**Kick-off: two-storey rabbit hutch with run**

Our garden-centre customers want a hutch for keepers with a small patio or a utility room. It houses one small rabbit or a few guinea pigs: a weatherproof bedroom upstairs and an open-air run on the ground. It stands on flat paving or an indoor floor. We expect to sell 6,000 a year.

**Size and mass**
- At most 1,400 mm long, 700 mm deep and 1,050 mm high, over everything.
- At most 20 kg assembled.
- At least 0.5 m² of ground for the animals, with 550 mm of headroom over part of it.

**Animals**
- Up to 8 kg in all, anywhere they can stand. They must get up and down by themselves.
- With everything shut, no gap to the outside over 15 mm.
- No screw, nail or staple point may reach them.

**Keeper**
- Reaches both levels from the front. The bedroom's opening is at least 180 x 250 mm clear, and doors swing to 120 degrees or more.
- Doors must not be pushed or shaken open.
- Soiled litter comes out in one go, without reaching in, with a pull of 30 N at most all the way. Whatever it lay on must be washable.

**Weather**
- Rain must drip at least 25 mm outside the bedroom's walls.
- After a dry summer or a wet winter the doors must still open, and the walls must neither split nor gap.

**Delivery**
- Flat-packed. One adult with a screwdriver puts it together within 90 minutes.

**Making it**
We are a woodworking shop with saws, moulders, routers, presses, CNC sheet cutting, air nailers, and spray and dip finishing. Our regular suppliers cover timber and board, wire goods, sheet metal, castings, plastic moulding and forming, textiles, roofing materials and hardware.

The designer's answer:

### Where the ground area comes from

The run needs 0.5 m². If it only lies beside the bedroom, the length limit leaves 1,400 - 540 (house) - 41 (eave) - 20 (end frame) = 799 mm. The depth limit leaves about 577 mm inside, so that gives 0.46 m², which is too little. The run therefore also goes under the house. With 620 mm beside it, 500 mm under it and 510 mm inside depth, the area is 0.57 m².

Full headroom under the house is the next temptation. Lifting its floor from 372 to 550 mm would take the 929 mm hutch to 1,107 mm, over the limit. So only the run beside the house is tall, with its cover frame resting at 660 mm. That also puts the bedroom's doorway, whose top is at 645 mm, inside the run.

### Getting up to 390 mm

The ramp climbs to a doorway at the rear of the house's left wall. At 42 degrees its foot lies 390 / tan 42 = 433 mm out, and leaves about 170 mm of run to turn in. At 35 degrees it would reach 557 mm and block the run, which would have to grow by about 125 mm. I take the steeper ramp and give it four cleats, 120 mm apart.

Across the slope, 80 N becomes 59 N. A bare 6 mm plywood deck 600 mm long would sag about 15 mm. Two 20 x 12 mm stringers bring that to 2 to 3 mm, at 59 x 600 / 4 / 1,580 mm³ = 5.6 MPa. With all the weight over one stringer it is 11.2 MPa, under a third of the 36 MPa or so at which wet cedar breaks.

### A floor that leaves with the litter

A fixed floor with a loose tray on it traps whatever leaks between them. Here the tray is the floor. It slides through a 40 mm slot between the upper and lower front panels, on a runner inside each side wall. A kicker 2 mm above each side stops it tipping as it comes out.

The bottom is 6 mm plywood over a clear span of 469 mm. If only a 200 mm strip carries the animals, the stress is 80 x 469 / 4 / 1,200 mm³ = 7.8 MPa, against about 15 MPa that I allow for a lasting load.

A 1 mm HDPE pan covers the floor and rim in one piece and lifts out for washing. Vacuum forming suits 6,000 shallow pans a year. It asks for 5 degrees of draft and 20 mm corners.

With the tray out, an animal that is overlooked would drop to the ground, so a mesh floor closes the space under it. Its half-lapped frame of 35 x 15 mm sticks lies between the runners, and two 40 mm screws hold it through the top rail of each lower panel. The mesh lies on top of the frame, where a weight presses it onto the wood and not off its staples. It is 3.5 mm below the tray, whose bottom may sag onto it under the animals.

### Light frames, one stick

There are about 28 m of frame. In 38 x 38 mm batten that is 28 x 0.00144 x 380 kg/m³ = 15 kg, and everything else comes to about 9.3 kg, so the limit is broken. A 35 x 20 mm stick brings the frames to 7.5 kg. The timber is cedar, which is light and lasts outdoors without a preservative that an animal could gnaw.

Rails have 15 mm tenons, 7.8 mm thick, in 8 mm routed slots. The slots' round ends lie beyond the tenon, so the tenon stays square. Joints are glued, and most are also held by a 50 mm screw through the stile or an 18 mm brad.

The 20 mm thickness also sets the fasteners. The 18 mm brads and 12 mm mesh staples end inside it.

### Walls that move with the seasons

I reckon on timber between 12 and 20 % moisture, and on 0.25 % of growth per 1 %, so 2 % across the grain. The right wall's 385 mm of boards then grow 7.7 mm. Fixed boards would split or force the rails apart.

So 7.5 mm shiplap floats in grooves. That wall has 9 mm of room, in five laps of 0.8 mm and 5 mm in the top groove. The other tall stacks have at least 2.2 % of their height. In stacks of two, each board is pinned at its outer edge and swells into the lap between them.

### Roof

Two 9 mm plywood decks slope at 21 degrees. Mineral felt wraps round each eave, and grooved barge boards hide the end edges. A felt strip under a V-shaped cap closes the ridge. The drip line is 30 mm outside the walls at the eaves, and the barge boards stand 32 mm out at the gables.

### Doors and bolts

The house door is 223 x 280 mm and the run's gate 260.5 x 585 mm. Each has a gap of 4.5 mm at the bolt side, where it needs room to swell, and 2.5 mm elsewhere. The hinge pins stand 2.2 mm outside the face, so the doors fold right back. A pin in the middle of the thickness would jam the door after 2 x atan(1.25 / 10) = 14 degrees.

Each door shuts against a batten behind its free edge. A 5 mm barrel bolt moves 13 mm and enters its keeper by 9 mm, and its knob turns into a notch that stops it sliding back. The house door has one bolt and the tall gate two.

### Making and buying

- **Sticks:** planed to one section (33 x 20 mm and rebated for the run's cover, 35 x 15 mm for the mesh floor), crosscut, routed, drilled and dipped before glue-up, so each has one clean colour.
- **Boards, barge boards and cap:** cut from mouldings of constant section.
- **Roof decks, tray bottom and ramp deck:** sawn from stock plywood.
- **Bought:** hinges, bolts, screws, brads, staples, dowels, and half-inch welded mesh by the roll.

### Who assembles what

The factory glues up each panel with its boards or pane, staples on the mesh, hangs the doors, and builds the roof halves, ramp, mesh floor and tray.

The buyer joins the right wall, rear panels, left wall, mesh floor and front panels, then adds the ramp, the run and the roof, and slides in the tray. That takes 42 screws. Those that tie the run to the house lean 10 degrees, so that the driver clears the mesh.

### Check against the brief

- **Size:** met, 1,222 x 633 x 929 mm.
- **Mass:** estimated at 16.7 kg; to be weighed.
- **Ground and headroom:** met, 0.57 m² and 660 mm.
- **8 kg on floor or ramp:** met by calculation; to be load-tested.
- **Getting up and down:** to be tested with animals, as the ramp is steep. If they balk, it must drop to 35 degrees, and the hutch grows to 1,222 + 125 = 1,347 mm.
- **Gaps:** met; the mesh is the largest at 11.9 mm clear.
- **Fastener points:** met; the tightest stop 1 mm short, in the roof decks.
- **Access:** met. The bedroom's opening is 216 x 285 mm clear of the stop and hinge knuckles, and both doors open to 180 degrees or more.
- **Doors stay shut:** the notches hold the bolts; shaking and the keepers' screws are to be tested.
- **Litter and washing:** met; the tray comes right out and the pan lifts off.
- **Pull of 30 N:** met with both hands, missed with one. An empty tray of about 1.7 kg starts at 1.7 x 9.81 x 0.4 = 7 N. Past about 430 mm it levers on the kickers and exceeds 30 N, and with 2 kg of litter it does so from about 355 mm. The other hand must carry the front, and the instructions must show it. That takes the load off the kickers and leaves at most 3.7 x 9.81 x 0.4 = 15 N. Whether two hands will do is still to be asked of the client; if not, the tray needs runners that draw out with it.
- **Drip line:** met, 30 mm at the least.
- **Walls through the seasons:** met by calculation.
- **Doors through the seasons:** met by calculation for the swing, not yet shown for the bolts; to be tested wet. With a 2.5 mm gap at the bolt side, the house door's inner corner would clear by 1.4 mm as it swings, and two flat-sawn stiles grow by 70 x 2 % = 1.4 mm. Both doors are therefore 2 mm narrower there. The post beside the bolt grows 35 x 2 % / 2 = 0.4 mm towards the door, which leaves 1.4 + 2 - 1.4 - 0.4 = 1.6 mm. Mixed grain helps. The bolts shift sideways by 35 x 1.5 x 2 % = 1.05 mm and have 1.15 mm of play. That leaves only 0.1 mm for errors in fitting, so the keepers should be wider.
- **Flat pack and screwdriver:** met; the panels lie flat, their screw holes are drilled, and the ridge felt is self-adhesive.
- **Assembly in 90 minutes:** to be timed.

There are three more weak spots, and all are open. The top mesh is shut in over the run's three walls but only stapled beside the house, where a batten must cover its edge. The left eave drips into the run, and the client has yet to say whether it needs a gutter. With the tray out the bedroom has only the mesh floor, so the animals must be moved first. The mesh is there for one that is overlooked, and is to be load-tested with 8 kg.

design.py (build123d, millimetres) builds the pieces and their assembly, and ends with product, the parts list, where each made piece names the folder of its shop programs. Part 1 of 2:

FILE: design.py
"""Two-storey rabbit hutch: a boarded house with a pull-out tray, over and beside a mesh run."""
from math import cos, radians, sin, tan

from build123d import *


# Body
HOUSE_W, RUN_W, DEPTH = 540, 640, 550
LOW_H, RUN_H, EAVE_H = 372, 660, 795
PITCH = 21
COS, TAN = cos(radians(PITCH)), tan(radians(PITCH))
RIDGE_H = EAVE_H + HOUSE_W / 2 * TAN

# Frames: 35 x 20 sticks (the run's top is narrower), with square tenons glued into round-ended slots
W, T = 35, 20
SLOT, MORTISE, GROOVE = 8, 16, 8  # width, and the two depths
TENON, TENON_T = MORTISE - 1, SLOT - 0.2
SPAN, RUN_SPAN, SIDE_SPAN = HOUSE_W - 2 * W, RUN_W - 2 * W, DEPTH - 2 * T - 2 * W
POST_U, RUN_U, SIDE_U = (SPAN + W) / 2, (RUN_SPAN + W) / 2, (SIDE_SPAN + W) / 2
LOW_RAILS, RUN_RAILS = (W / 2, LOW_H - W / 2), (W / 2, RUN_H - W / 2)
TOP_W = 33
TOP_SPAN, TOP_U = DEPTH - 2 * TOP_W, (RUN_W - TOP_W) / 2
TOP_REBATE_W, TOP_REBATE = 20, 2.5  # shuts the top mesh's edge and its staples in over the run's walls

# Shiplap boards, which float in the grooves
COVER, COVE_R, COVE_FLAT = 72, 10, 2
BOARD_T, BOARD_GRIP, LAP = SLOT - 0.5, GROOVE - 0.5, 8
SWELL = 0.8  # room to swell, drawn at every lap though dry boards settle onto each other
# Taller stacks end in a deeper groove with more room: 2.2 % of their height with the laps', for 12 to 20 % moisture
DEEP_GROOVE, DEEP_ROOM, MID_GROOVE, MID_ROOM = 16, 5, 12, 3.5
# In a stack of two, each board is pinned in its rail's groove and swells into a lap that stands further open
LAP_ROOM, BOARD_PIN, PEAK_PIN = 2.5, (W - GROOVE) / 2, 30
FLOOR = W / 2 - GROOVE  # from a rail's middle to the floor of its groove

# Upper panels; heights count from their foot
TRAY_SLOT, OPENING_W, OPENING_H, WINDOW_H = 40, 230, 285, 137
SILL_V = TRAY_SLOT + W / 2
HEAD_V = SILL_V + W + OPENING_H
LEDGE_V = HEAD_V - W - WINDOW_H
MULLION_U = OPENING_W + W / 2 - SPAN / 2
MULLION_V = (SILL_V + HEAD_V) / 2
WINDOW_W = SPAN - OPENING_W - W
WINDOW_U, WINDOW_V = (SPAN - WINDOW_W) / 2, (LEDGE_V + HEAD_V) / 2
BAR_W, BAR_T = 20, 11
PANE_T, PANE_SLOT, PANE_GROOVE, PANE_ROOM = 2.5, 3, 6, 0.8
PANE_Z = (PANE_SLOT - SLOT) / 2
POST_H = EAVE_H - LOW_H + W / 2 * TAN
RAFTER_V = RIDGE_H - LOW_H - W / 2 / COS
GABLE_V = HEAD_V + FLOOR
GABLE_H = RAFTER_V - FLOOR / COS - 0.3 - GABLE_V
PEAK_W = 160
DOWEL_D, DOWEL_L = 6, 30

# Side walls
STEP_H = 390  # top of the middle rails, where the ramp lands
MID_V, TOP_V = STEP_H - W / 2, EAVE_H - W / 2
DOORWAY_W = 185
LINTEL_V = MID_V + 4 * COVER + DEEP_ROOM - SWELL - LAP_ROOM
DOORWAY_U = (DOORWAY_W - SIDE_SPAN) / 2
JAMB_U = DOORWAY_U + (DOORWAY_W + W) / 2
SHORT_SPAN = SIDE_SPAN - DOORWAY_W - W

# Doors
GAP = 2.5
BOLT_EASE = 2  # added to the gap at the bolt side, where a wet door swells
DOOR_W, DOOR_H, DOOR_HINGES = OPENING_W - 2 * GAP - BOLT_EASE, OPENING_H - 2 * GAP, 138
BAY_W = (RUN_SPAN - W) / 2
GATE_W, GATE_H, GATE_HINGES = BAY_W - 2 * GAP - BOLT_EASE, RUN_H - 2 * W - 2 * GAP, 372
DOOR_U, GATE_U = (OPENING_W - SPAN - BOLT_EASE) / 2, -(BAY_W + W + BOLT_EASE) / 2
SLIVER = 14
STOP_L, STOP_W, STOP_T, STOP_SEAT, STOP_SCREWS = 200, 28, 15, 18, (-70, 70)

# Tray, with its pan and its guides
TRAY_W, TRAY_H, FASCIA_T = HOUSE_W - 2 * T - 2 * GAP, TRAY_SLOT - 2, 12
GRIP_L, GRIP_H, FASCIA_BRADS = 105, 18, (100, 168, 236)
HOOK_H, HOOK_D = 5, 7  # undercut for the fingertips
RIM_T, RIM_REBATE, PLY = 15, 5, 6
PAN_T, PAN_DRAFT, PAN_CORNER, PAN_FOOT_R, PAN_LIP_R, PAN_ROOM = 1, 5, 20, 6, 2, 2
TRAY_D, RIM_H = DEPTH - T - FASCIA_T, TRAY_H - PLY - PAN_T
GUIDE_H, LEAD_L, LEAD_H = 20, 10, 3
RUNNER_L, RUNNER_T, RUNNER_SCREWS, RUNNER_DROP = 500, 15, (-190, -63, 63, 190), 7
KICKER_L, KICKER_T, KICKER_BRADS = DEPTH - 2 * T - 2, 12, ((233, -13), (241, -7))

# Mesh floor between the runners, for an animal overlooked when the tray is out; it lies just above the lower meshes
FLOOR_W, FLOOR_T, FLOOR_SCREWS, FLOOR_CELLS = 464, 15, (-150, 150), (33, 36)
FLOOR_V = LOW_H - GUIDE_H + FLOOR_T / 2

# Roof; x runs down the slope from the ridge
OVERHANG, BARGE_L, BARGE_H, BARGE_T = 32, 326, 30, 25
BARGE_LIP, BARGE_GROOVE, DECK_T, FELT_T = 10, 10, 9, 1.5
ROOF_T, BARGE_PLAY, EASE_L, EASE = DECK_T + FELT_T, 1, 6, 2
BARGE_BRADS = (40, 165, 290)
ROOF_D = DEPTH + 2 * OVERHANG
DECK_L, DECK_D, DECK_R = BARGE_L - 3, ROOF_D - 2 * (BARGE_T - BARGE_GROOVE) - 1, 2
WRAP_D, WRAP_L, WRAP_NOTCH = ROOF_D - 2 * BARGE_T - 2, 15, 4
WRAP_STAPLES, FELT_STAPLE_W, FELT_STAPLE_L = (-260, -130, 0, 130, 260), 10, 8
DECK_SCREW_X = 168
RIDGE_LAP = 25
CAP_W, CAP_T, CAP_SCREW_X, CAP_SCREW_Z = 60, 9, 10, ROOF_D / 2 - 10
CAP_H = RIDGE_H + (BARGE_H - BARGE_LIP) / COS
CAP_FACE = BARGE_H - BARGE_LIP + CAP_T * COS  # over the deck's underside
APEX_T, APEX_FOOT, APEX_DROP = 9, 40, 35
CAP_L = ROOF_D + 2 * APEX_T + 1

# Ramp; x runs up the slope from its foot
SLOPE, RAMP_L, RAMP_W = 42, 600, DOORWAY_W - 3
STRINGER_H, STRINGER_T, STRINGER_GROOVE = 20, 12, 5
TREAD_W = RAMP_W - 2 * STRINGER_T
CLEAT_W, CLEAT_T, CLEATS = 15, 7, (120, 240, 360, 480)
BATTEN_W, BATTEN_H, RAMP_SCREWS, RAMP_DROP = 25, 36, (-50, 50), 10
RAMP_NOSE = 15  # the deck runs on over the sill, up to the kicker
CLEAT_STAPLES, STRINGER_BRADS, BATTEN_BRADS, BATTEN_BRAD_X = (-55, 55), (-240, 0, 240), (-65, 0, 65), 566
BATTEN_RISE = (STRINGER_H - PLY) / 2 / cos(radians(SLOPE))

# Countersunk wood screws: 3.5 for the timber, 2.5 for hinges, bolts and the ridge cap
SCREW_D, CLEARANCE, PILOT, SUNK = 3.5, 0.5, 2.5, 0.5
LONG_SCREW, FRAME_SCREW, PANEL_SCREW, BATTEN_SCREW, SHORT_SCREW = 55, 50, 40, 35, 30  # lengths
TENON_CLEARANCE = 3.7
SMALL_D, SMALL_L, SMALL_PILOT, CAP_SCREW = 2.5, 12, 1.7, 25
LOW_SCREWS, UPPER_SCREWS, RUN_SCREWS = (60, LOW_H - 60), (115, 330), (107, RUN_H - 107)
TOP_SCREWS = (-200, 200)
# Link screws tie the run to the house. They lean out of the panel, so that a driver clears its mesh and middle post
LINK_V, LINK_SKEW, LINK_Z = 100, 10, 3.5
RUN_LINKS, LOW_LINKS, UPPER_LINKS = (LINK_V, RUN_H - LINK_V), (LINK_V, LOW_H - LINK_V), [RUN_H - LINK_V - LOW_H]
LINK_PILOT = LONG_SCREW - W + 1.5
INSET = (W - T) / 2  # from a post's middle to the middle of the wall behind it
BRAD_D, BRAD_L, SHORT_BRAD = 1.2, 25, 18
PIN_OFFSET = 4  # a brad stands off its tenon's middle, clear of the deep grooves

# Bought hardware: 38 mm loose-pin butt hinge, 36 mm barrel bolt, half-inch welded mesh
HINGE_L, HINGE_W, HINGE_HOLES, KNUCKLE_R, PIN_D, METAL = 38, 35, (-11, 11), 2.2, 2, 1.2
PLATE_W, PLATE_L, KEEPER_L, ROD_D, THROW = 26, 36, 10, 5, 13
ROD_Z, STEM_D, KNOB_D, KNOB_R = METAL + ROD_D / 2 + 0.2, 2.5, 6.5, 15
BOLT_ACROSS, BOLT_ALONG = (-8, 8), (-12, 12)
ROD_PLAY, KEEPER_PLAY = 0.15, 1  # a side; the keeper's takes up the door's swelling
BOLT_SET, KEEPER_SET = PLATE_L / 2 + 0.5, KEEPER_L / 2 + 1  # from the edge of the door, and of the rail
MESH, WIRE = 12.7, 0.8
STAPLE_W, STAPLE_L, STAPLE_IN = 4, 12, 1
STAPLE_START, STAPLE_STEP = 3, 5  # in cells
MESH_T = 2 * WIRE - 0.1


# Features of a stick: its length lies along x, its edges at +-y, its outer face at +z
def stile(length, width=W):
    Box(length, width, T, align=(Align.MIN, Align.CENTER, Align.CENTER))


def rail(span, width=W):
    Box(span, width, T)
    Box(span + 2 * TENON, width, TENON_T)


def groove(start, end, edge=1, depth=GROOVE, width=SLOT, z=0, stock=W):
    with BuildSketch(Plane.XZ.offset(-edge * stock / 2)) as outline:
        with Locations(((start + end) / 2, z)):
            SlotCenterToCenter(end - start, width)
    extrude(outline.sketch, depth, dir=(0, -edge, 0), mode=Mode.SUBTRACT)


def pane_groove(start, end, edge):
    groove(start, end, edge, PANE_GROOVE, PANE_SLOT, PANE_Z)


def bar_mortise(x, edge):
    groove(x - BAR_W / 2, x + BAR_W / 2, edge)


def mortises(places, edge=1, width=W):
    for x in places:
        groove(x - width / 2, x + width / 2, edge, MORTISE, stock=width)


def holes(points, out, d, depth):
    with Locations(*[Plane(point, z_dir=out) for point in points]):
        Hole(d / 2, depth)


def pilots(points, out, screw, through):
    holes(points, out, PILOT, screw + SUNK - through + 1.5)


def small_pilots(points, out):
    holes(points, out, SMALL_PILOT, SMALL_L)


def screw_holes(points, out, depth, d=SCREW_D):
    """Clearance and 90 degree seat for a countersunk wood screw."""
    with Locations(*[Plane(point, z_dir=out) for point in points]):
        CounterSinkHole((d + CLEARANCE) / 2, d + SUNK, depth, 90)


def screwed_mortises(places, edge=1, width=W):
    mortises(places, edge, width)
    screw_holes([(x, -edge * width / 2, 0) for x in places], (0, -edge, 0), width - TENON)


def screwed_rail(span, width=W):
    """The screws pass freely through the tenons, and bite in the rail's full section."""
    rail(span, width)
    for end in (-1, 1):
        tip = [(end * (span / 2 + TENON), 0, 0)]
        holes(tip, (end, 0, 0), TENON_CLEARANCE, TENON)
        pilots(tip, (end, 0, 0), FRAME_SCREW, width - TENON)


def corner_holes(places, edge=1):
    screw_holes([(x, -edge * INSET, T / 2) for x in places], (0, 0, 1), T)


def outer_pilots(places, edge=1):
    pilots([(x, -edge * W / 2, 0) for x in places], (0, -edge, 0), PANEL_SCREW, T)


def link_mouths(places, side, behind=W):
    """Where the link screws enter the edge on that side, `behind` the run stile's inner edge; and their way out."""
    skew = radians(LINK_SKEW)
    return [(x, side * W / 2, LINK_Z - behind * tan(skew)) for x in places], (0, side * cos(skew), sin(skew))


def hinge_pilots(middle, spacing, edge):
    """For the leaves of two 38 mm butt hinges."""
    places = [middle + side * spacing / 2 + hole for side in (-1, 1) for hole in HINGE_HOLES]
    small_pilots([(x, edge * W / 2, 0) for x in places], (0, edge, 0))


def keeper_pilots(x, edge):
    small_pilots([(x + side, edge * (W / 2 - KEEPER_SET), T / 2) for side in BOLT_ACROSS], (0, 0, 1))


def stop_pilots():
    pilots([(x, (W - STOP_SEAT) / 2, -T / 2) for x in STOP_SCREWS], (0, 0, -1), SHORT_SCREW, STOP_T)


def runner_pilots():
    pilots([(x, LOW_H - RUNNER_DROP - MID_V, -T / 2) for x in RUNNER_SCREWS], (0, 0, -1), SHORT_SCREW, RUNNER_T)


def mitre(x, angle, keep):
    """A slanted crosscut through the stick's axis at x."""
    split(bisect_by=Plane((x, 0, 0), z_dir=(cos(radians(angle)), sin(radians(angle)), 0)), keep=keep)


def board(span, height=COVER, rebate=True, tongue=True):
    """Shiplap: rebated behind its lower edge, with a cove that runs out into a tongue at the top."""
    with BuildSketch(Plane.YZ) as section:
        Rectangle(height + (LAP - SWELL) * tongue, BOARD_T, align=(Align.MIN, Align.CENTER))
        if rebate:
            Rectangle(LAP, BOARD_T, align=(Align.MIN, Align.MAX), mode=Mode.SUBTRACT)
        if tongue:
            with Locations((height - COVE_FLAT, 0)):
                Rectangle(COVER, BOARD_T, align=Align.MIN, mode=Mode.SUBTRACT)
                Circle(COVE_R, align=(Align.CENTER, Align.MIN), mode=Mode.SUBTRACT)
    extrude(section.sketch, span / 2 + BOARD_GRIP, both=True)


def top_board(span, lower_rail, upper_rail, covered, depth=GROOVE, room=SWELL):
    """The last board of a stack, ripped to leave its room to swell in the upper rail's groove."""
    board(span, upper_rail - lower_rail - W + GROOVE + depth - covered - room, tongue=False)


def gable_cut(height):
    for side in (-1, 1):
        split(bisect_by=Plane((0, height, 0), z_dir=(side * TAN, 1, 0)), keep=Keep.BOTTOM)


# Lower front and rear panels
def make_lower_stile(linked=False):
    with BuildPart() as part:
        stile(LOW_H)
        screwed_mortises(LOW_RAILS)
        corner_holes(LOW_SCREWS)
        if linked:  # drilled alike at both ends, it serves front and rear
            holes(*link_mouths(LOW_LINKS, -1), PILOT, LINK_PILOT)
    return part.part


def make_lower_link_stile():
    return make_lower_stile(linked=True)


def make_lower_rail():
    with BuildPart() as part:
        screwed_rail(SPAN)
    return part.part


def make_lower_head():
    with BuildPart() as part:
        screwed_rail(SPAN)
        screw_holes([(x, FLOOR_V - LOW_RAILS[1], T / 2) for x in FLOOR_SCREWS], (0, 0, 1), T)
    return part.part


# Upper front and rear panels
def gable_post(edge, rails):
    stile(POST_H + W)
    mitre(POST_H, -edge * PITCH, Keep.BOTTOM)
    screwed_mortises(rails, edge)
    groove(HEAD_V + W / 2, POST_H + W, edge, MORTISE)  # open mortise for the rafter
    corner_holes(UPPER_SCREWS, edge)


def front_post(edge):
    gable_post(edge, (SILL_V, HEAD_V))
    with Locations((0, edge * T, 0)):  # notch for the tray
        Box(2 * TRAY_SLOT, W, T, mode=Mode.SUBTRACT)


def make_door_post():
    with BuildPart() as part:
        front_post(-1)
        hinge_pilots(MULLION_V, DOOR_HINGES, -1)
        holes(*link_mouths(UPPER_LINKS, 1), PILOT, LINK_PILOT)
    return part.part


def make_window_post():
    with BuildPart() as part:
        front_post(1)
        mortises([LEDGE_V])
        groove(SILL_V, LEDGE_V)
        pane_groove(LEDGE_V, HEAD_V, 1)
        bar_mortise(WINDOW_V, 1)
    return part.part


# The upper rear panel is boarded, and its head rail ties the rafters' feet together
def make_rear_post(edge=-1):
    with BuildPart() as part:
        gable_post(edge, [W / 2])
        mortises([HEAD_V], edge)
        groove(0, POST_H, edge)
        if edge == 1:
            holes(*link_mouths(UPPER_LINKS, -1), PILOT, LINK_PILOT)
    return part.part


def make_rear_link_post():
    return make_rear_post(edge=1)


def make_front_sill():
    with BuildPart() as part:
        screwed_rail(SPAN)
        mortises([MULLION_U])
        groove(MULLION_U, SPAN)
        keeper_pilots(DOOR_U + (DOOR_W - W) / 2, 1)
    return part.part


def make_front_head():
    with BuildPart() as part:
        screwed_rail(SPAN)
        groove(-SPAN, SPAN)
        mortises([MULLION_U], -1)
        pane_groove(MULLION_U, SPAN, -1)
        bar_mortise(WINDOW_U, -1)
    return part.part


def make_mullion():
    with BuildPart() as part:
        rail(OPENING_H)
        mortises([LEDGE_V - MULLION_V], -1)
        groove(-OPENING_H, LEDGE_V - MULLION_V, -1)
        pane_groove(LEDGE_V - MULLION_V, OPENING_H, -1)
        bar_mortise(WINDOW_V - MULLION_V, -1)
        stop_pilots()
    return part.part


def make_window_ledge():
    with BuildPart() as part:
        rail(WINDOW_W)
        groove(-WINDOW_W, WINDOW_W, -1)
        pane_groove(-WINDOW_W, WINDOW_W, 1)
        bar_mortise(0, 1)
    return part.part


def window_bar(span, lap_side):
    with BuildPart() as part:
        Box(span, BAR_W, BAR_T)
        with Locations((0, 0, -BAR_T / 2)):  # stub tenons
            Box(span + 2 * (GROOVE - 1), BAR_W, BAR_T - (T - TENON_T) / 2, align=(Align.CENTER, Align.CENTER, Align.MIN))
        with Locations((0, 0, lap_side * BAR_T / 2)):  # half lap
            Box(BAR_W + 0.2, BAR_W, BAR_T, mode=Mode.SUBTRACT)
    return part.part


def make_cross_bar():
    return window_bar(WINDOW_W, -1)


def make_upright_bar():
    return window_bar(WINDOW_H, 1)


def make_pane():
    with BuildPart() as part:
        Box(WINDOW_W + 2 * (PANE_GROOVE - PANE_ROOM), WINDOW_H + 2 * (PANE_GROOVE - PANE_ROOM), PANE_T)
    return part.part


def make_rafter():
    with BuildPart() as part:
        Box(2 * SPAN, W, T)
        mitre(SPAN / 2 / COS, PITCH, Keep.BOTTOM)
        Box(2 * SPAN, W, TENON_T)
        mitre((SPAN / 2 + TENON) / COS, PITCH, Keep.BOTTOM)
        mitre(0, PITCH, Keep.TOP)
        groove(-W, SPAN, -1)
        holes([(0, 0, 0)], (-1, -TAN, 0), DOWEL_D, DOWEL_L / 2 + 1)
        pilots([(DECK_SCREW_X - W / 2 * TAN, W / 2, 0)], (0, 1, 0), SHORT_SCREW, ROOF_T)
    return part.part


def make_rear_rail():
    with BuildPart() as part:
        screwed_rail(SPAN)
        groove(-SPAN, SPAN)
    return part.part


def make_rear_head():
    with BuildPart() as part:
        rail(SPAN)
        groove(-SPAN, SPAN)
        groove(-SPAN, SPAN, -1, DEEP_GROOVE)
    return part.part


def make_rear_board():
    with BuildPart() as part:
        board(SPAN)
    return part.part


def make_rear_top_board():
    with BuildPart() as part:
        top_board(SPAN, W / 2, HEAD_V, 4 * COVER, DEEP_GROOVE, DEEP_ROOM)
    return part.part


def make_gable_board():
    with BuildPart() as part:
        board(SPAN, COVER - LAP_ROOM, rebate=False)
        gable_cut(GABLE_H - LAP_ROOM)
    return part.part


def make_peak_board():
    with BuildPart() as part:
        board(PEAK_W - 2 * BOARD_GRIP, tongue=False)
        gable_cut(GABLE_H - COVER)
    return part.part


def make_apron_board():
    with BuildPart() as part:
        board(WINDOW_W, COVER - LAP_ROOM, rebate=False)
    return part.part


def make_apron_top_board():
    with BuildPart() as part:
        top_board(WINDOW_W, SILL_V, LEDGE_V, COVER)
    return part.part


# Side walls
def side_post(rails, boarded_from):
    with BuildPart() as part:
        stile(EAVE_H)
        mortises(rails)
        groove(boarded_from, TOP_V)
        outer_pilots([*LOW_SCREWS, *[LOW_H + v for v in UPPER_SCREWS]])
    return part.part


def make_side_post():
    return side_post((W / 2, MID_V, TOP_V), MID_V)


# The left wall is open below, and has the doorway at its rear
def make_inner_post():
    return side_post((MID_V, LINTEL_V, TOP_V), MID_V)


def make_doorway_post():
    return side_post((MID_V, LINTEL_V, TOP_V), LINTEL_V)


def make_side_rail():
    with BuildPart() as part:
        rail(SIDE_SPAN)
    return part.part


def make_mid_rail():
    with BuildPart() as part:
        rail(SIDE_SPAN)
        groove(-SIDE_SPAN, SIDE_SPAN)
        runner_pilots()
    return part.part


def make_eave_rail():
    with BuildPart() as part:
        rail(SIDE_SPAN)
        groove(-SIDE_SPAN, SIDE_SPAN, -1, DEEP_GROOVE)
    return part.part


def make_doorway_sill():
    with BuildPart() as part:
        rail(SIDE_SPAN)
        mortises([JAMB_U])
        groove(JAMB_U, SIDE_SPAN)
        runner_pilots()
        screw_holes([(DOORWAY_U + x, W / 2 - RAMP_DROP, -T / 2) for x in RAMP_SCREWS], (0, 0, -1), T)
    return part.part


def make_lintel():
    with BuildPart() as part:
        rail(SIDE_SPAN)
        groove(-SIDE_SPAN, SIDE_SPAN)
        mortises([JAMB_U], -1)
        groove(JAMB_U, SIDE_SPAN, -1, MID_GROOVE)
    return part.part


def make_jamb():
    with BuildPart() as part:
        rail(LINTEL_V - MID_V - W)
        groove(-LINTEL_V, LINTEL_V, -1)
    return part.part


def make_side_board():
    with BuildPart() as part:
        board(SIDE_SPAN)
    return part.part


def make_side_top_board():
    with BuildPart() as part:
        top_board(SIDE_SPAN, MID_V, TOP_V, 5 * COVER, DEEP_GROOVE, DEEP_ROOM)
    return part.part

def make_short_board():
    with BuildPart() as part:
        board(SHORT_SPAN)
    return part.part


def make_short_top_board():
    with BuildPart() as part:
        top_board(SHORT_SPAN, MID_V, LINTEL_V, 3 * COVER, MID_GROOVE, MID_ROOM)
    return part.part


# Inside each side wall a runner carries the tray, and a kicker keeps it level as it comes out
def guide(length, thickness):
    """The tray slides on y = 0, which has a lead-in at each end."""
    with BuildSketch() as outline:
        Polygon((0, 0), (0, -GUIDE_H), (length / 2, -GUIDE_H), (length / 2, -LEAD_H), (length / 2 - LEAD_L, 0), align=None)
        mirror(about=Plane.YZ)
    extrude(outline.sketch, thickness, dir=(0, 0, 1))


def make_runner():
    with BuildPart() as part:
        guide(RUNNER_L, RUNNER_T)
        screw_holes([(x, -RUNNER_DROP, RUNNER_T) for x in RUNNER_SCREWS], (0, 0, 1), RUNNER_T)
    return part.part


def make_kicker():
    with BuildPart() as part:
        guide(KICKER_L, KICKER_T)
    return part.part


# Mesh floor: a frame half-lapped at its corners, with the mesh on top
def floor_bar(length, lap_side):
    Box(length, W, FLOOR_T)
    with Locations(*[(end * length / 2, 0, lap_side * FLOOR_T / 2) for end in (-1, 1)]):
        Box(2 * W, W, FLOOR_T, mode=Mode.SUBTRACT)


def make_floor_rail():
    with BuildPart() as part:
        floor_bar(FLOOR_W, 1)
        outer_pilots(FLOOR_SCREWS)
    return part.part


def make_floor_side():
    with BuildPart() as part:
        floor_bar(DEPTH - 2 * T, -1)
    return part.part


# House door, and the run's gate
def door_stile(height, edge):
    stile(height)
    screwed_mortises((W / 2, height - W / 2), edge)


def bolt_pilots(places):
    """For the plates of 36 mm barrel bolts."""
    small_pilots([(x + along, across, T / 2) for x in places for along in BOLT_ALONG for across in BOLT_ACROSS], (0, 0, 1))

def tenon_pilots(width, rows):
    """The bolt plate's inner screws run on into the rail's tenon"""
    small_pilots([((width - W) / 2 + BOLT_ACROSS[0], BOLT_SET - W / 2 + y, TENON_T / 2) for y in rows], (0, 0, 1))


def make_door_hinge_stile():
    with BuildPart() as part:
        door_stile(DOOR_H, -1)
        groove(0, DOOR_H, -1)
        hinge_pilots(DOOR_H / 2, DOOR_HINGES, 1)
    return part.part


def make_door_bolt_stile():
    with BuildPart() as part:
        door_stile(DOOR_H, 1)
        groove(0, DOOR_H)
        bolt_pilots([BOLT_SET])
    return part.part


def make_door_top_rail():
    with BuildPart() as part:
        screwed_rail(DOOR_W - 2 * W)
        groove(-DOOR_W, DOOR_W, -1, MID_GROOVE)
    return part.part


def make_door_bottom_rail():
    with BuildPart() as part:
        screwed_rail(DOOR_W - 2 * W)
        groove(-DOOR_W, DOOR_W)
        tenon_pilots(DOOR_W, BOLT_ALONG[:1])
    return part.part


def make_door_bottom_board():
    with BuildPart() as part:
        board(DOOR_W - 2 * W, SLIVER, rebate=False)
    return part.part


def make_door_board():
    with BuildPart() as part:
        board(DOOR_W - 2 * W)
    return part.part


def make_door_top_board():
    with BuildPart() as part:
        top_board(DOOR_W - 2 * W, W / 2, DOOR_H - W / 2, SLIVER + 2 * COVER, MID_GROOVE, MID_ROOM)
    return part.part


def make_gate_hinge_stile():
    with BuildPart() as part:
        door_stile(GATE_H, -1)
        hinge_pilots(GATE_H / 2, GATE_HINGES, 1)
    return part.part


def make_gate_bolt_stile():
    with BuildPart() as part:
        door_stile(GATE_H, 1)
        bolt_pilots([BOLT_SET, GATE_H - BOLT_SET])
    return part.part


def make_gate_rail():
    with BuildPart() as part:
        screwed_rail(GATE_W - 2 * W)
        tenon_pilots(GATE_W, BOLT_ALONG)
    return part.part


# Each door shuts on a batten behind its bolt stile, which keeps a push off the hinges
def make_door_stop():
    with BuildPart() as part:
        Box(STOP_L, STOP_W, STOP_T)
        screw_holes([(x, (STOP_SEAT - STOP_W) / 2, STOP_T / 2) for x in STOP_SCREWS], (0, 0, 1), STOP_T)
    return part.part


# Run
def make_run_corner_stile(hinged=False):
    with BuildPart() as part:
        stile(RUN_H)
        mortises(RUN_RAILS)
        corner_holes(RUN_SCREWS)
        if hinged:
            hinge_pilots(RUN_H / 2, GATE_HINGES, 1)
    return part.part


def make_gate_post():
    return make_run_corner_stile(hinged=True)


def make_run_link_stile():
    with BuildPart() as part:
        stile(RUN_H)
        mortises(RUN_RAILS)
        points, out = link_mouths(RUN_LINKS, 1, behind=0)
        with Locations(*[Plane(point, z_dir=out).offset(1) for point in points]):  # the seat runs out aslant
            CounterSinkHole((SCREW_D + CLEARANCE) / 2, SCREW_D + SUNK + 1, W + 3, 90)
    return part.part


def run_rail(top, front):
    inward = -1 if top else 1
    with BuildPart() as part:
        rail(RUN_SPAN)
        mortises([0], inward)
        if top:
            outer_pilots(TOP_SCREWS, inward)
        if front:
            keeper_pilots(GATE_U + (GATE_W - W) / 2, inward)
    return part.part


def make_run_front_sill():
    return run_rail(top=False, front=True)


def make_run_front_head():
    return run_rail(top=True, front=True)


def make_run_rear_sill():
    return run_rail(top=False, front=False)


def make_run_rear_head():
    return run_rail(top=True, front=False)


def make_run_post(stop=False):
    with BuildPart() as part:
        rail(RUN_H - 2 * W)
        if stop:
            stop_pilots()
    return part.part


def make_gate_stop_post():
    return make_run_post(stop=True)


def make_end_stile():
    with BuildPart() as part:
        stile(RUN_H)
        mortises(RUN_RAILS)
        outer_pilots(RUN_SCREWS)
    return part.part


def mesh_rebate():
    with Locations((0, TOP_W / 2, -T / 2)):
        Box(RUN_W, 2 * TOP_REBATE_W, 2 * TOP_REBATE, mode=Mode.SUBTRACT)


def make_top_rail():
    with BuildPart() as part:
        Box(RUN_W, TOP_W, T)
        mesh_rebate()
        screwed_mortises((-TOP_U, TOP_U), 1, TOP_W)
        screw_holes([(x, (T - TOP_W) / 2, T / 2) for x in TOP_SCREWS], (0, 0, 1), T)
    return part.part


def make_top_cross_rail():
    with BuildPart() as part:
        screwed_rail(TOP_SPAN, TOP_W)
        mesh_rebate()
    return part.part


# Tray
def make_tray_front():
    with BuildPart() as part:
        with BuildSketch():
            Rectangle(TRAY_W, TRAY_H)
            SlotOverall(GRIP_L, GRIP_H, mode=Mode.SUBTRACT)
        extrude(amount=FASCIA_T / 2, both=True)
        with BuildSketch(Plane.XY.offset(-FASCIA_T / 2)):  # the fingers hook behind the slot's upper lip
            with Locations((0, HOOK_H)):
                SlotOverall(GRIP_L, GRIP_H)
        extrude(amount=HOOK_D, mode=Mode.SUBTRACT)
    return part.part


# Behind its front the tray is a rebated rim on a plywood bottom
def make_tray_end():
    with BuildPart() as part:
        Box(TRAY_W, RIM_H, RIM_T)
        with Locations(*[(side * TRAY_W / 2, 0, RIM_T / 2) for side in (-1, 1)]):
            Box(2 * RIM_T, RIM_H, 2 * RIM_REBATE, mode=Mode.SUBTRACT)
    return part.part


def make_tray_side():
    with BuildPart() as part:
        Box(TRAY_D - 2 * (RIM_T - RIM_REBATE), RIM_H, RIM_T)
    return part.part


def make_tray_bottom():
    with BuildPart() as part:
        Box(TRAY_D, TRAY_W, PLY)
    return part.part


def bowl(wall):
    """All that lies over the pan's underside, or over a face `wall` above it."""
    inset = RIM_T + PAN_ROOM + wall
    with BuildPart() as part:
        with BuildSketch(Plane.XY.offset(RIM_H + wall)):
            RectangleRounded(TRAY_W - 2 * inset, TRAY_D - 2 * inset, PAN_CORNER - wall)
        extrude(amount=-RIM_H, taper=PAN_DRAFT)
        fillet(part.edges().group_by(Axis.Z)[0], PAN_FOOT_R - wall)
        with Locations((0, 0, RIM_H + wall)):
            Box(2 * TRAY_W, 2 * TRAY_D, RIM_H, align=(Align.CENTER, Align.CENTER, Align.MIN))
        fillet(part.faces().filter_by(Plane.XY).sort_by(Axis.Z)[1].inner_wires()[0].edges(), PAN_LIP_R + wall)
    return part.part


# A seamless pan lines the tray and covers its rim; it lifts out to be washed
def make_tray_pan():
    with BuildPart() as part:
        add(bowl(0))
        add(bowl(PAN_T), mode=Mode.SUBTRACT)
        Box(TRAY_W - PAN_ROOM, TRAY_D - PAN_ROOM, 2 * TRAY_H, mode=Mode.INTERSECT)
    return part.part


# Roof: two finished halves, each screwed through its felt to the rafters
DECK_HOLES = [(DECK_SCREW_X, ROOF_T, side * (DEPTH - T) / 2) for side in (-1, 1)]


def make_roof_deck():
    with BuildPart() as part:
        with BuildSketch():
            RectangleRounded(DECK_L, DECK_T, DECK_R, align=Align.MIN)
        extrude(amount=DECK_D / 2, both=True)
        holes(DECK_HOLES, (0, 1, 0), SCREW_D + CLEARANCE, ROOF_T)
    return part.part


# The felt is folded round the eave before it goes onto the deck
def make_roof_felt():
    with BuildPart() as part:
        with BuildSketch() as section:  # over the deck, round its eave and back under it
            Polygon((0, DECK_T), (DECK_L, DECK_T), (DECK_L, 0), (DECK_L - WRAP_L, 0), (DECK_L - WRAP_L, -FELT_T),
                    (DECK_L + FELT_T, -FELT_T), (DECK_L + FELT_T, ROOF_T), (0, ROOF_T), align=None)
            fillet(section.vertices().group_by(Axis.X)[-2], DECK_R)
            fillet(section.vertices().filter_by(lambda v: v.X > DECK_L + FELT_T / 2), DECK_R + FELT_T)
        extrude(amount=WRAP_D / 2, both=True)
        with Locations((0, DECK_T, 0)):  # the margins lie in the barge boards' grooves
            Box(DECK_L - WRAP_NOTCH, FELT_T, DECK_D, align=(Align.MIN, Align.MIN, Align.CENTER))
        holes(DECK_HOLES, (0, 1, 0), SCREW_D + CLEARANCE, ROOF_T)
    return part.part


# Under the cap a self-adhesive strip of felt bridges the ridge and laps down over both halves
def make_ridge_felt():
    with BuildPart() as part:
        with BuildSketch():
            Circle(ROOF_T + FELT_T)
            Circle(ROOF_T, mode=Mode.SUBTRACT)
            Polygon((0, 0), (W * TAN, W), (0, W), align=None, mode=Mode.INTERSECT)
            with Locations(Rot(0, 0, -PITCH) * Pos(0, ROOF_T)):
                Rectangle(RIDGE_LAP, FELT_T, align=Align.MIN)
            mirror(about=Plane.YZ)
        extrude(amount=WRAP_D / 2, both=True)
    return part.part


def barge_board(inward):
    with BuildPart() as part:
        Box(2 * BARGE_L, BARGE_H, BARGE_T)
        mitre(-(BARGE_H / 2 - BARGE_LIP) * TAN, PITCH, Keep.TOP)
        with Locations((0, BARGE_LIP - BARGE_H / 2, inward * BARGE_T / 2)):
            Box(2 * BARGE_L, ROOF_T + BARGE_PLAY, 2 * BARGE_GROOVE, align=(Align.CENTER, Align.MIN, Align.CENTER), mode=Mode.SUBTRACT)
        split(bisect_by=Plane((BARGE_L - EASE_L, 0, -inward * BARGE_T / 2), z_dir=(EASE, 0, -inward * EASE_L)), keep=Keep.BOTTOM)
        holes([(CAP_SCREW_X, BARGE_H / 2, inward * ((ROOF_D - BARGE_T) / 2 - CAP_SCREW_Z))], (0, 1, 0), SMALL_PILOT, CAP_SCREW - CAP_T + 2.5)
    return part.part


def make_right_barge_board():
    return barge_board(-1)


def make_left_barge_board():
    return barge_board(1)


CAP_EDGE = (CAP_W / 2, -CAP_W / 2 * TAN)


def make_ridge_cap():
    with BuildPart() as part:
        with BuildSketch():
            Polygon((0, 0), CAP_EDGE, (CAP_W / 2, CAP_T + CAP_EDGE[1]), (0, CAP_T), align=None)
            mirror(about=Plane.YZ)
        extrude(amount=CAP_L / 2, both=True)
        for side in (-1, 1):
            x, y, _ = (Rot(0, 0, -side * PITCH) * Pos(side * CAP_SCREW_X, CAP_FACE)).position
            screw_holes([(x, y + RIDGE_H - CAP_H, z) for z in (-CAP_SCREW_Z, CAP_SCREW_Z)], (side * TAN, 1, 0), CAP_T, SMALL_D)
    return part.part


def make_apex_cover():
    with BuildPart() as part:
        with BuildSketch():
            Polygon((0, -APEX_DROP), (APEX_FOOT / 2, -APEX_DROP), CAP_EDGE, (0, 0), align=None)
            mirror(about=Plane.YZ)
        extrude(amount=APEX_T / 2, both=True)
    return part.part


# Ramp
def make_stringer():
    with BuildPart() as part:
        Box(RAMP_L, STRINGER_H, STRINGER_T)
        with Locations((0, 0, STRINGER_T / 2)):
            Box(RAMP_L, PLY + 0.2, 2 * STRINGER_GROOVE, mode=Mode.SUBTRACT)
    return part.part


def make_ramp_deck():
    with BuildPart() as part:
        Box(RAMP_L + RAMP_NOSE, TREAD_W + 2 * STRINGER_GROOVE, PLY)
    return part.part


def make_cleat():
    with BuildPart() as part:
        Box(TREAD_W, CLEAT_W, CLEAT_T)
    return part.part


# The ramp is screwed to the doorway's sill by a batten under its head
def make_ramp_batten():
    with BuildPart() as part:
        with BuildSketch(Plane.YZ):  # bevelled to the ramp's slope
            Polygon((0, 0), (-BATTEN_H, 0), (-BATTEN_H, BATTEN_W), (-BATTEN_W * tan(radians(SLOPE)), BATTEN_W), align=None)
        extrude(amount=TREAD_W / 2, both=True)
        pilots([(x, -BATTEN_RISE - RAMP_DROP, 0) for x in RAMP_SCREWS], (0, 0, -1), BATTEN_SCREW, T)
    return part.part


# Bought parts
def make_screw(length, d=SCREW_D):
    with BuildPart() as part:
        with BuildSketch(Plane.XZ):
            Polygon((0, 0), (0, -length), (0.15, -length), (d / 2, 1.2 * d - length), (d / 2, -d / 2), (d, 0), align=None)
        revolve()
        for turn in (0, 90):  # cross recess
            Box(d, d / 5, d / 2, rotation=(0, 0, turn), mode=Mode.SUBTRACT)
    return part.part


def make_brad(length):
    with BuildPart() as part:
        Cylinder(BRAD_D / 2, length, align=(Align.CENTER, Align.CENTER, Align.MAX))
        Cylinder(BRAD_D * 0.8, BRAD_D, align=(Align.CENTER, Align.CENTER, Align.MAX))
    return part.part


def make_dowel():
    with BuildPart() as part:
        Cylinder(DOWEL_D / 2 - 0.05, DOWEL_L, rotation=(0, 90, 0))
    return part.part


def make_staple(width, length):
    with BuildPart() as part:
        with BuildSketch(Plane.XZ):
            with Locations((0, WIRE)):
                Rectangle(width, length, align=(Align.CENTER, Align.MAX))
            Rectangle(width - 2 * WIRE, length, align=(Align.CENTER, Align.MAX), mode=Mode.SUBTRACT)
        extrude(amount=WIRE / 4, both=True)
    return part.part


def make_mesh(cells):
    """Upright wires on z = 0, with the level ones welded across them."""
    across, up = cells
    upright = Cylinder(WIRE / 2, up * MESH + WIRE, rotation=(90, 0, 0))
    level = Cylinder(WIRE / 2, across * MESH + WIRE, rotation=(0, 90, 0))
    return Compound([*[Pos((i - across / 2) * MESH, 0, WIRE / 2) * upright for i in range(across + 1)],
                     *[Pos(0, (i - up / 2) * MESH, MESH_T - WIRE / 2) * level for i in range(up + 1)]])


def plate_holes(places):
    with Locations(*places):
        CounterSinkHole(SMALL_D / 2 + 0.1, SMALL_D, METAL, 90)


def make_hinge_leaf():
    """The pin lies along y, and the leaf's back at x = -GAP / 2."""
    with BuildPart() as part:
        with Locations((-GAP / 2, 0, 0)):
            Box(METAL, HINGE_L, HINGE_W / 2, align=(Align.MIN, Align.CENTER, Align.MAX))
        Cylinder(KNUCKLE_R + 0.1, HINGE_L, rotation=(90, 0, 0), mode=Mode.SUBTRACT)
        with Locations(*[(0, eighths * HINGE_L / 8, 0) for eighths in (-3, 1)]):
            Cylinder(KNUCKLE_R, HINGE_L / 4 - 0.1, rotation=(90, 0, 0))
            with Locations((-GAP / 2, 0, 0)):
                Box(METAL, HINGE_L / 4 - 0.1, 2 * KNUCKLE_R, align=(Align.MIN, Align.CENTER, Align.MAX))
        Cylinder(PIN_D / 2 + 0.05, HINGE_L, rotation=(90, 0, 0), mode=Mode.SUBTRACT)
        plate_holes(LEAF_HOLES)
    return part.part


def make_hinge_pin():
    with BuildPart() as part:
        Cylinder(PIN_D / 2, HINGE_L, rotation=(90, 0, 0))
        with Locations((0, (HINGE_L + METAL) / 2, 0)):
            Cylinder(KNUCKLE_R - 0.4, METAL, rotation=(90, 0, 0))
    return part.part


def barrel(length, play):
    bore = ROD_D / 2 + play
    Box(PLATE_W, length, METAL, align=(Align.CENTER, Align.CENTER, Align.MIN))
    Box(2 * (bore + METAL), length, ROD_Z, align=(Align.CENTER, Align.CENTER, Align.MIN))
    with Locations((0, 0, ROD_Z)):
        Cylinder(bore + METAL, length, rotation=(90, 0, 0))
        Cylinder(bore, length, rotation=(90, 0, 0), mode=Mode.SUBTRACT)


def make_bolt_plate():
    """The rod shoots toward +y. Its knob runs in a slot, with a notch across each end."""
    with BuildPart() as part:
        barrel(PLATE_L, ROD_PLAY)
        with Locations((0, -THROW / 2, ROD_Z - STEM_D / 2)):
            Box(STEM_D + 0.3, THROW, ROD_D * 2, align=(Align.CENTER, Align.CENTER, Align.MIN), mode=Mode.SUBTRACT)
            with GridLocations(0, THROW, 1, 2):
                Box(PLATE_W, STEM_D + 0.2, ROD_D * 2, align=(Align.CENTER, Align.CENTER, Align.MIN), mode=Mode.SUBTRACT)
        plate_holes(PLATE_HOLES)
    return part.part


def make_bolt_rod():
    with BuildPart() as part:
        with Locations((0, THROW, 0)):
            Cylinder(ROD_D / 2, PLATE_L, rotation=(90, 0, 0))
        chamfer(part.edges().filter_by(GeomType.CIRCLE), 0.8)
        Cylinder(STEM_D / 2, KNOB_R, align=(Align.CENTER, Align.CENTER, Align.MIN))
        with Locations((0, 0, KNOB_R)):
            Sphere(KNOB_D / 2)
    return part.part


def make_keeper():
    with BuildPart() as part:
        barrel(KEEPER_L, KEEPER_PLAY)
        Box(ROD_D + 2 * KEEPER_PLAY, KEEPER_L, 2 * ROD_Z, mode=Mode.SUBTRACT)  # a strap, open to the wood
        plate_holes(KEEPER_HOLES)
    return part.part


LEAF_HOLES = [Pos(METAL - GAP / 2, y, -KNUCKLE_R - T / 2) * Rot(0, 90, 0) for y in HINGE_HOLES]
PLATE_HOLES = [Pos(x, y, METAL) for x in BOLT_ACROSS for y in BOLT_ALONG]
KEEPER_HOLES = [Pos(x, 0, METAL) for x in BOLT_ACROSS]


# Where the pieces stand. In a panel x runs to the right from its middle, y up, and z outward from its mid-plane.
def panel(x, y, turn):
    return Pos(x, y) * Rot(0, 0, turn) * Rot(90, 0, 0)


def up(place, u, v=0):
    return place * Pos(u, v) * Rot(0, 0, 90)


def down(place, u, v):
    return place * Pos(u, v) * Rot(0, 0, -90)


def stack(place, u, v, count):
    return [place * Pos(u, v + i * COVER) for i in range(count)]


FLIP = Rot(0, 180, 0)
FRONT, REAR = panel(HOUSE_W / 2, T / 2, 0), panel(HOUSE_W / 2, DEPTH - T / 2, 180)
RIGHT, LEFT = panel(HOUSE_W - T / 2, DEPTH / 2, 90), panel(T / 2, DEPTH / 2, -90)
RUN_FRONT, RUN_REAR = panel(-RUN_W / 2, T / 2, 0), panel(-RUN_W / 2, DEPTH - T / 2, 180)
END, TOP = panel(T / 2 - RUN_W, DEPTH / 2, -90), Pos(-RUN_W / 2, DEPTH / 2, RUN_H + T / 2)
UPPER, UPPER_REAR = FRONT * Pos(0, LOW_H), REAR * Pos(0, LOW_H)
WINDOW = UPPER * Pos(WINDOW_U, WINDOW_V)
DOOR, GATE = UPPER * Pos(DOOR_U, SILL_V + W / 2 + GAP), RUN_FRONT * Pos(GATE_U, W + GAP)
GABLES = [UPPER * Pos(0, GABLE_V), UPPER_REAR * Pos(0, GABLE_V)]
SLOPES = [panel(HOUSE_W / 2, DEPTH / 2, turn) * Pos(0, RIDGE_H) * Rot(0, 0, -PITCH) for turn in (0, 180)]

RIDGE = panel(HOUSE_W / 2, DEPTH / 2, 0) * Pos(0, CAP_H)
TRAY = Pos(HOUSE_W / 2, FASCIA_T + TRAY_D / 2, LOW_H)
FASCIA = panel(HOUSE_W / 2, FASCIA_T / 2, 0) * Pos(0, LOW_H + TRAY_H / 2)
RAMP = (Pos(-STEP_H / tan(radians(SLOPE)), DEPTH / 2 - DOORWAY_U) * Rot(0, -SLOPE, 0)
        * Pos(RAMP_L / 2, 0, STRINGER_H / 2))
RUNNERS = [wall * FLIP * Pos(0, LOW_H, T / 2 + mesh) for wall, mesh in ((RIGHT, MESH_T), (LEFT, 0))]
KICKERS = [wall * FLIP * Pos(0, LOW_H + TRAY_SLOT, T / 2) * Rot(0, 0, 180) for wall in (RIGHT, LEFT)]
MESH_FLOOR = Pos(HOUSE_W / 2, DEPTH / 2, FLOOR_V)
LINK_STILES = [up(RUN_FRONT, RUN_U), down(RUN_REAR, -RUN_U, RUN_H)]
STOP_POSTS = [up(UPPER, MULLION_U, MULLION_V), up(RUN_FRONT, 0, RUN_H / 2)]
STOPS = [post * Pos(0, (W + STOP_W) / 2 - STOP_SEAT, -(T + STOP_T) / 2) * FLIP for post in STOP_POSTS]
HINGES = [leaf * Pos(-(w + GAP) / 2, (h + side * spacing) / 2, T / 2 + KNUCKLE_R) for leaf, w, h, spacing in
          ((DOOR, DOOR_W, DOOR_H, DOOR_HINGES), (GATE, GATE_W, GATE_H, GATE_HINGES)) for side in (-1, 1)]
DOOR_LEAVES = [hinge * Rot(0, 0, 180) for hinge in HINGES]
BOLTS = [DOOR * Pos((DOOR_W - W) / 2, BOLT_SET, T / 2) * Rot(0, 0, 180),
         GATE * Pos((GATE_W - W) / 2, BOLT_SET, T / 2) * Rot(0, 0, 180),
         GATE * Pos((GATE_W - W) / 2, GATE_H - BOLT_SET, T / 2)]
KNOBS = [(0, -40), (0, 90), (-THROW, -90)]
RODS = [bolt * Pos(0, slide, ROD_Z) * Rot(0, turn, 0) for bolt, (slide, turn) in zip(BOLTS, KNOBS)]
KEEPERS = [bolt * Pos(0, BOLT_SET + GAP + KEEPER_SET) for bolt in BOLTS]

# Mesh sheets on the inner faces: place, and cells across and up
INSIDE = FLIP * Pos(0, 0, T / 2)
LOW_CELLS, SIDE_CELLS, RUN_CELLS = (39, 26), (37, 28), 48
SIDE_MESH_V = LOW_H - 2 - SIDE_CELLS[1] * MESH / 2  # the runner clamps its two top wires to the middle rail
SHEETS = {
    "lower front": (FRONT * Pos(0, LOW_H / 2) * INSIDE, LOW_CELLS),
    "lower rear": (REAR * Pos(0, LOW_H / 2) * INSIDE, LOW_CELLS),
    "right wall": (RIGHT * Pos(0, SIDE_MESH_V) * INSIDE, SIDE_CELLS),
    "gate": (GATE * Pos(0, GATE_H / 2) * INSIDE, (17, 42)),
    "run front": (RUN_FRONT * Pos((BAY_W + W) / 2, RUN_H / 2) * INSIDE, (23, RUN_CELLS)),
    "run rear": (RUN_REAR * Pos(0, RUN_H / 2) * INSIDE, (46, RUN_CELLS)),
    "run end": (END * Pos(0, RUN_H / 2) * INSIDE, (36, RUN_CELLS)),
    "run top": (TOP * Pos(0, 0, TOP_REBATE) * INSIDE, (48, 41)),
    "floor": (MESH_FLOOR * Pos(0, 0, FLOOR_T / 2), FLOOR_CELLS),
}


def sheet(name):
    place, cells = SHEETS[name]
    return place * make_mesh(cells)


def staples(name):
    """Astride the wires that run out to the sheet's edges, hooked behind the border wire."""
    place, (across, high) = SHEETS[name]

    def spread(cells):
        gaps = round(cells / STAPLE_STEP) - 1
        return [(STAPLE_START + round(i * (cells - 2 * STAPLE_START) / gaps) - cells / 2) * MESH for i in range(gaps + 1)]

    u, v = across * MESH / 2 - STAPLE_IN, high * MESH / 2 - STAPLE_IN
    return ([place * Pos(x, y, WIRE) for x in spread(across) for y in ([-v] if name == "right wall" else [-v, v])]
            + [place * Pos(x, y, MESH_T) * Rot(0, 0, 90) for x in (-u, u) for y in spread(high)])


def tenon_pins(place, span, rails):
    """A glued tenon that has no screw is pinned from the inner face."""
    return [place * Pos(side * (span + TENON) / 2, v + PIN_OFFSET) * INSIDE for side in (-1, 1) for v in rails]


def run_pins(place):
    post = tenon_pins(up(place, 0, RUN_H / 2), RUN_H - 2 * W, [0])
    return tenon_pins(place, RUN_SPAN, RUN_RAILS) + post


def board_pins(place, u, lower_rail, upper_rail):
    """One brad at the middle of each board's outer edge, through the groove's inner cheek."""
    return [place * Pos(u, v) * INSIDE for v in (lower_rail + BOARD_PIN, upper_rail - BOARD_PIN)]


def gable_pins(place):
    """They also keep the boards centred under the rafters."""
    peak = [Pos(0, RAFTER_V) * Rot(0, 0, -side * PITCH) * Pos(side * PEAK_PIN, -BOARD_PIN) for side in (-1, 1)]
    return [place * pin * INSIDE for pin in (Pos(0, HEAD_V + BOARD_PIN), *peak)]


def verges(x, y, z, under=False):
    """Fasteners at both verges of a roof half, driven from above or from under it."""
    return [Pos(x, y, side * z) * Rot(90 if under else -90, 0, 0) for side in (-1, 1)]


def edge_screws(place, width, heights):
    return [place * Pos(side * (width / 2 - SUNK), v) * Rot(0, side * 90, 0) for side in (-1, 1) for v in heights]


def face_screws(place, across, heights):
    return [place * Pos(u, v, T / 2 - SUNK) for u in across for v in heights]


def each(places, holes):
    return [place * hole for place in places for hole in holes]


CORNERS = (-POST_U - INSET, POST_U + INSET)
RAFTER_FOOT = RAFTER_V - (SPAN + TENON) / 2 * TAN
HALVES = dict(zip(("right roof", "left roof"), SLOPES))
# Fasteners, by the stage at which they are driven
FIXINGS = {
    "Frame screw": {
        "lower front": edge_screws(FRONT, HOUSE_W, LOW_RAILS),
        "lower rear": edge_screws(REAR, HOUSE_W, LOW_RAILS),
        "upper front": edge_screws(UPPER, HOUSE_W, (SILL_V, HEAD_V)),
        "upper rear": edge_screws(UPPER_REAR, HOUSE_W, [W / 2]),
        "door": edge_screws(DOOR, DOOR_W, (W / 2, DOOR_H - W / 2)),
        "gate": edge_screws(GATE, GATE_W, (W / 2, GATE_H - W / 2)),
        "run top": edge_screws(TOP * Rot(0, 0, 90), DEPTH, (-TOP_U, TOP_U)),
    },
    "Panel screw": {
        "house rear": face_screws(REAR, CORNERS, LOW_SCREWS) + face_screws(UPPER_REAR, CORNERS, UPPER_SCREWS)
        + face_screws(REAR, FLOOR_SCREWS, [FLOOR_V]),
        "house front": face_screws(FRONT, CORNERS, LOW_SCREWS) + face_screws(UPPER, CORNERS, UPPER_SCREWS)
        + face_screws(FRONT, FLOOR_SCREWS, [FLOOR_V]),
        "run corners": face_screws(RUN_FRONT, [-RUN_U - INSET], RUN_SCREWS) + face_screws(RUN_REAR, [RUN_U + INSET], RUN_SCREWS),
        "run cover": face_screws(TOP, TOP_SCREWS, ((T - DEPTH) / 2, (DEPTH - T) / 2)),
    },
    "Link screw": {"run link": each(LINK_STILES, [Pos(x, W / 2, LINK_Z) * Rot(LINK_SKEW - 90, 0, 0) * Pos(0, 0, -SUNK) for x in RUN_LINKS])},
    "Runner screw": {name: [runner * Pos(u, -RUNNER_DROP, RUNNER_T - SUNK) for u in RUNNER_SCREWS]
                     for name, runner in zip(("right guides", "left guides"), RUNNERS)},
    "Batten screw": {"ramp head": face_screws(LEFT * Pos(DOORWAY_U, STEP_H) * FLIP, RAMP_SCREWS, [-RAMP_DROP])},
    # Their heads bed into the felt, which seals round them
    "Deck screw": {"roof": each(SLOPES, verges(DECK_SCREW_X, ROOF_T + SUNK, (DEPTH - T) / 2))},
    "Cap screw": {"cap": each(SLOPES, verges(CAP_SCREW_X, CAP_FACE - SUNK, CAP_SCREW_Z))},
    "Stop screw": {name: [stop * Pos(x, (STOP_SEAT - STOP_W) / 2, STOP_T / 2 - SUNK) for x in STOP_SCREWS]
                   for name, stop in zip(("door stop", "gate stop"), STOPS)},
    "Hardware screw": {
        "door hardware": each(DOOR_LEAVES[:2], LEAF_HOLES) + each(BOLTS[:1], PLATE_HOLES),
        "gate hardware": each(DOOR_LEAVES[2:], LEAF_HOLES) + each(BOLTS[1:], PLATE_HOLES),
        "door leaves": each(HINGES[:2], LEAF_HOLES),
        "gate leaves": each(HINGES[2:], LEAF_HOLES),
        "door keeper": each(KEEPERS[:1], KEEPER_HOLES),
        "gate keepers": each(KEEPERS[1:], KEEPER_HOLES),
    },
    "Brad": {
        "tray": [FASCIA * Pos(side * u, 0, FASCIA_T / 2) for u in FASCIA_BRADS for side in (-1, 1)]
        + [TRAY * FLIP * Pos(side * (TRAY_W - RIM_T) / 2, row * TRAY_D / 3) for side in (-1, 1) for row in (-1, 0, 1)],
        **{name: [kicker * Pos(side * u, v, KICKER_T) for side in (-1, 1) for u, v in KICKER_BRADS]
           for name, kicker in zip(("right guides", "left guides"), KICKERS)},
        "ramp": [RAMP * Pos(BATTEN_BRAD_X - RAMP_L / 2, y, PLY / 2) for y in BATTEN_BRADS],
    },
    "Short brad": {
        "right wall": tenon_pins(RIGHT, SIDE_SPAN, (W / 2, MID_V, TOP_V)),
        "left wall": tenon_pins(LEFT, SIDE_SPAN, (MID_V, LINTEL_V, TOP_V)) + board_pins(LEFT, 0, LINTEL_V, TOP_V),
        "upper front": tenon_pins(UPPER, SPAN, [RAFTER_FOOT]) + gable_pins(UPPER) + board_pins(UPPER, WINDOW_U, SILL_V, LEDGE_V),
        "upper rear": tenon_pins(UPPER_REAR, SPAN, (HEAD_V, RAFTER_FOOT)) + gable_pins(UPPER_REAR),
        "run front": run_pins(RUN_FRONT), "run rear": run_pins(RUN_REAR), "run end": tenon_pins(END, SIDE_SPAN, RUN_RAILS),
        **{name: [slope * brad for x in BARGE_BRADS for brad in verges(x, -BARGE_LIP, (DECK_D - BARGE_GROOVE) / 2, under=True)]
           for name, slope in HALVES.items()},
        "ridge": each(SLOPES, verges(CAP_SCREW_X, CAP_FACE, (CAP_L - APEX_T) / 2)),
        "ramp": [RAMP * panel(0, 0, turn) * Pos(x, 0, RAMP_W / 2) for turn in (0, 180) for x in STRINGER_BRADS],
    },

    "Staple": {
        **{f"{name} mesh": staples(name) for name in SHEETS},
        "ramp": [RAMP * Pos(x - RAMP_L / 2, y, -PLY / 2) * FLIP * Rot(0, 0, 90) for x in CLEATS for y in CLEAT_STAPLES],
    },
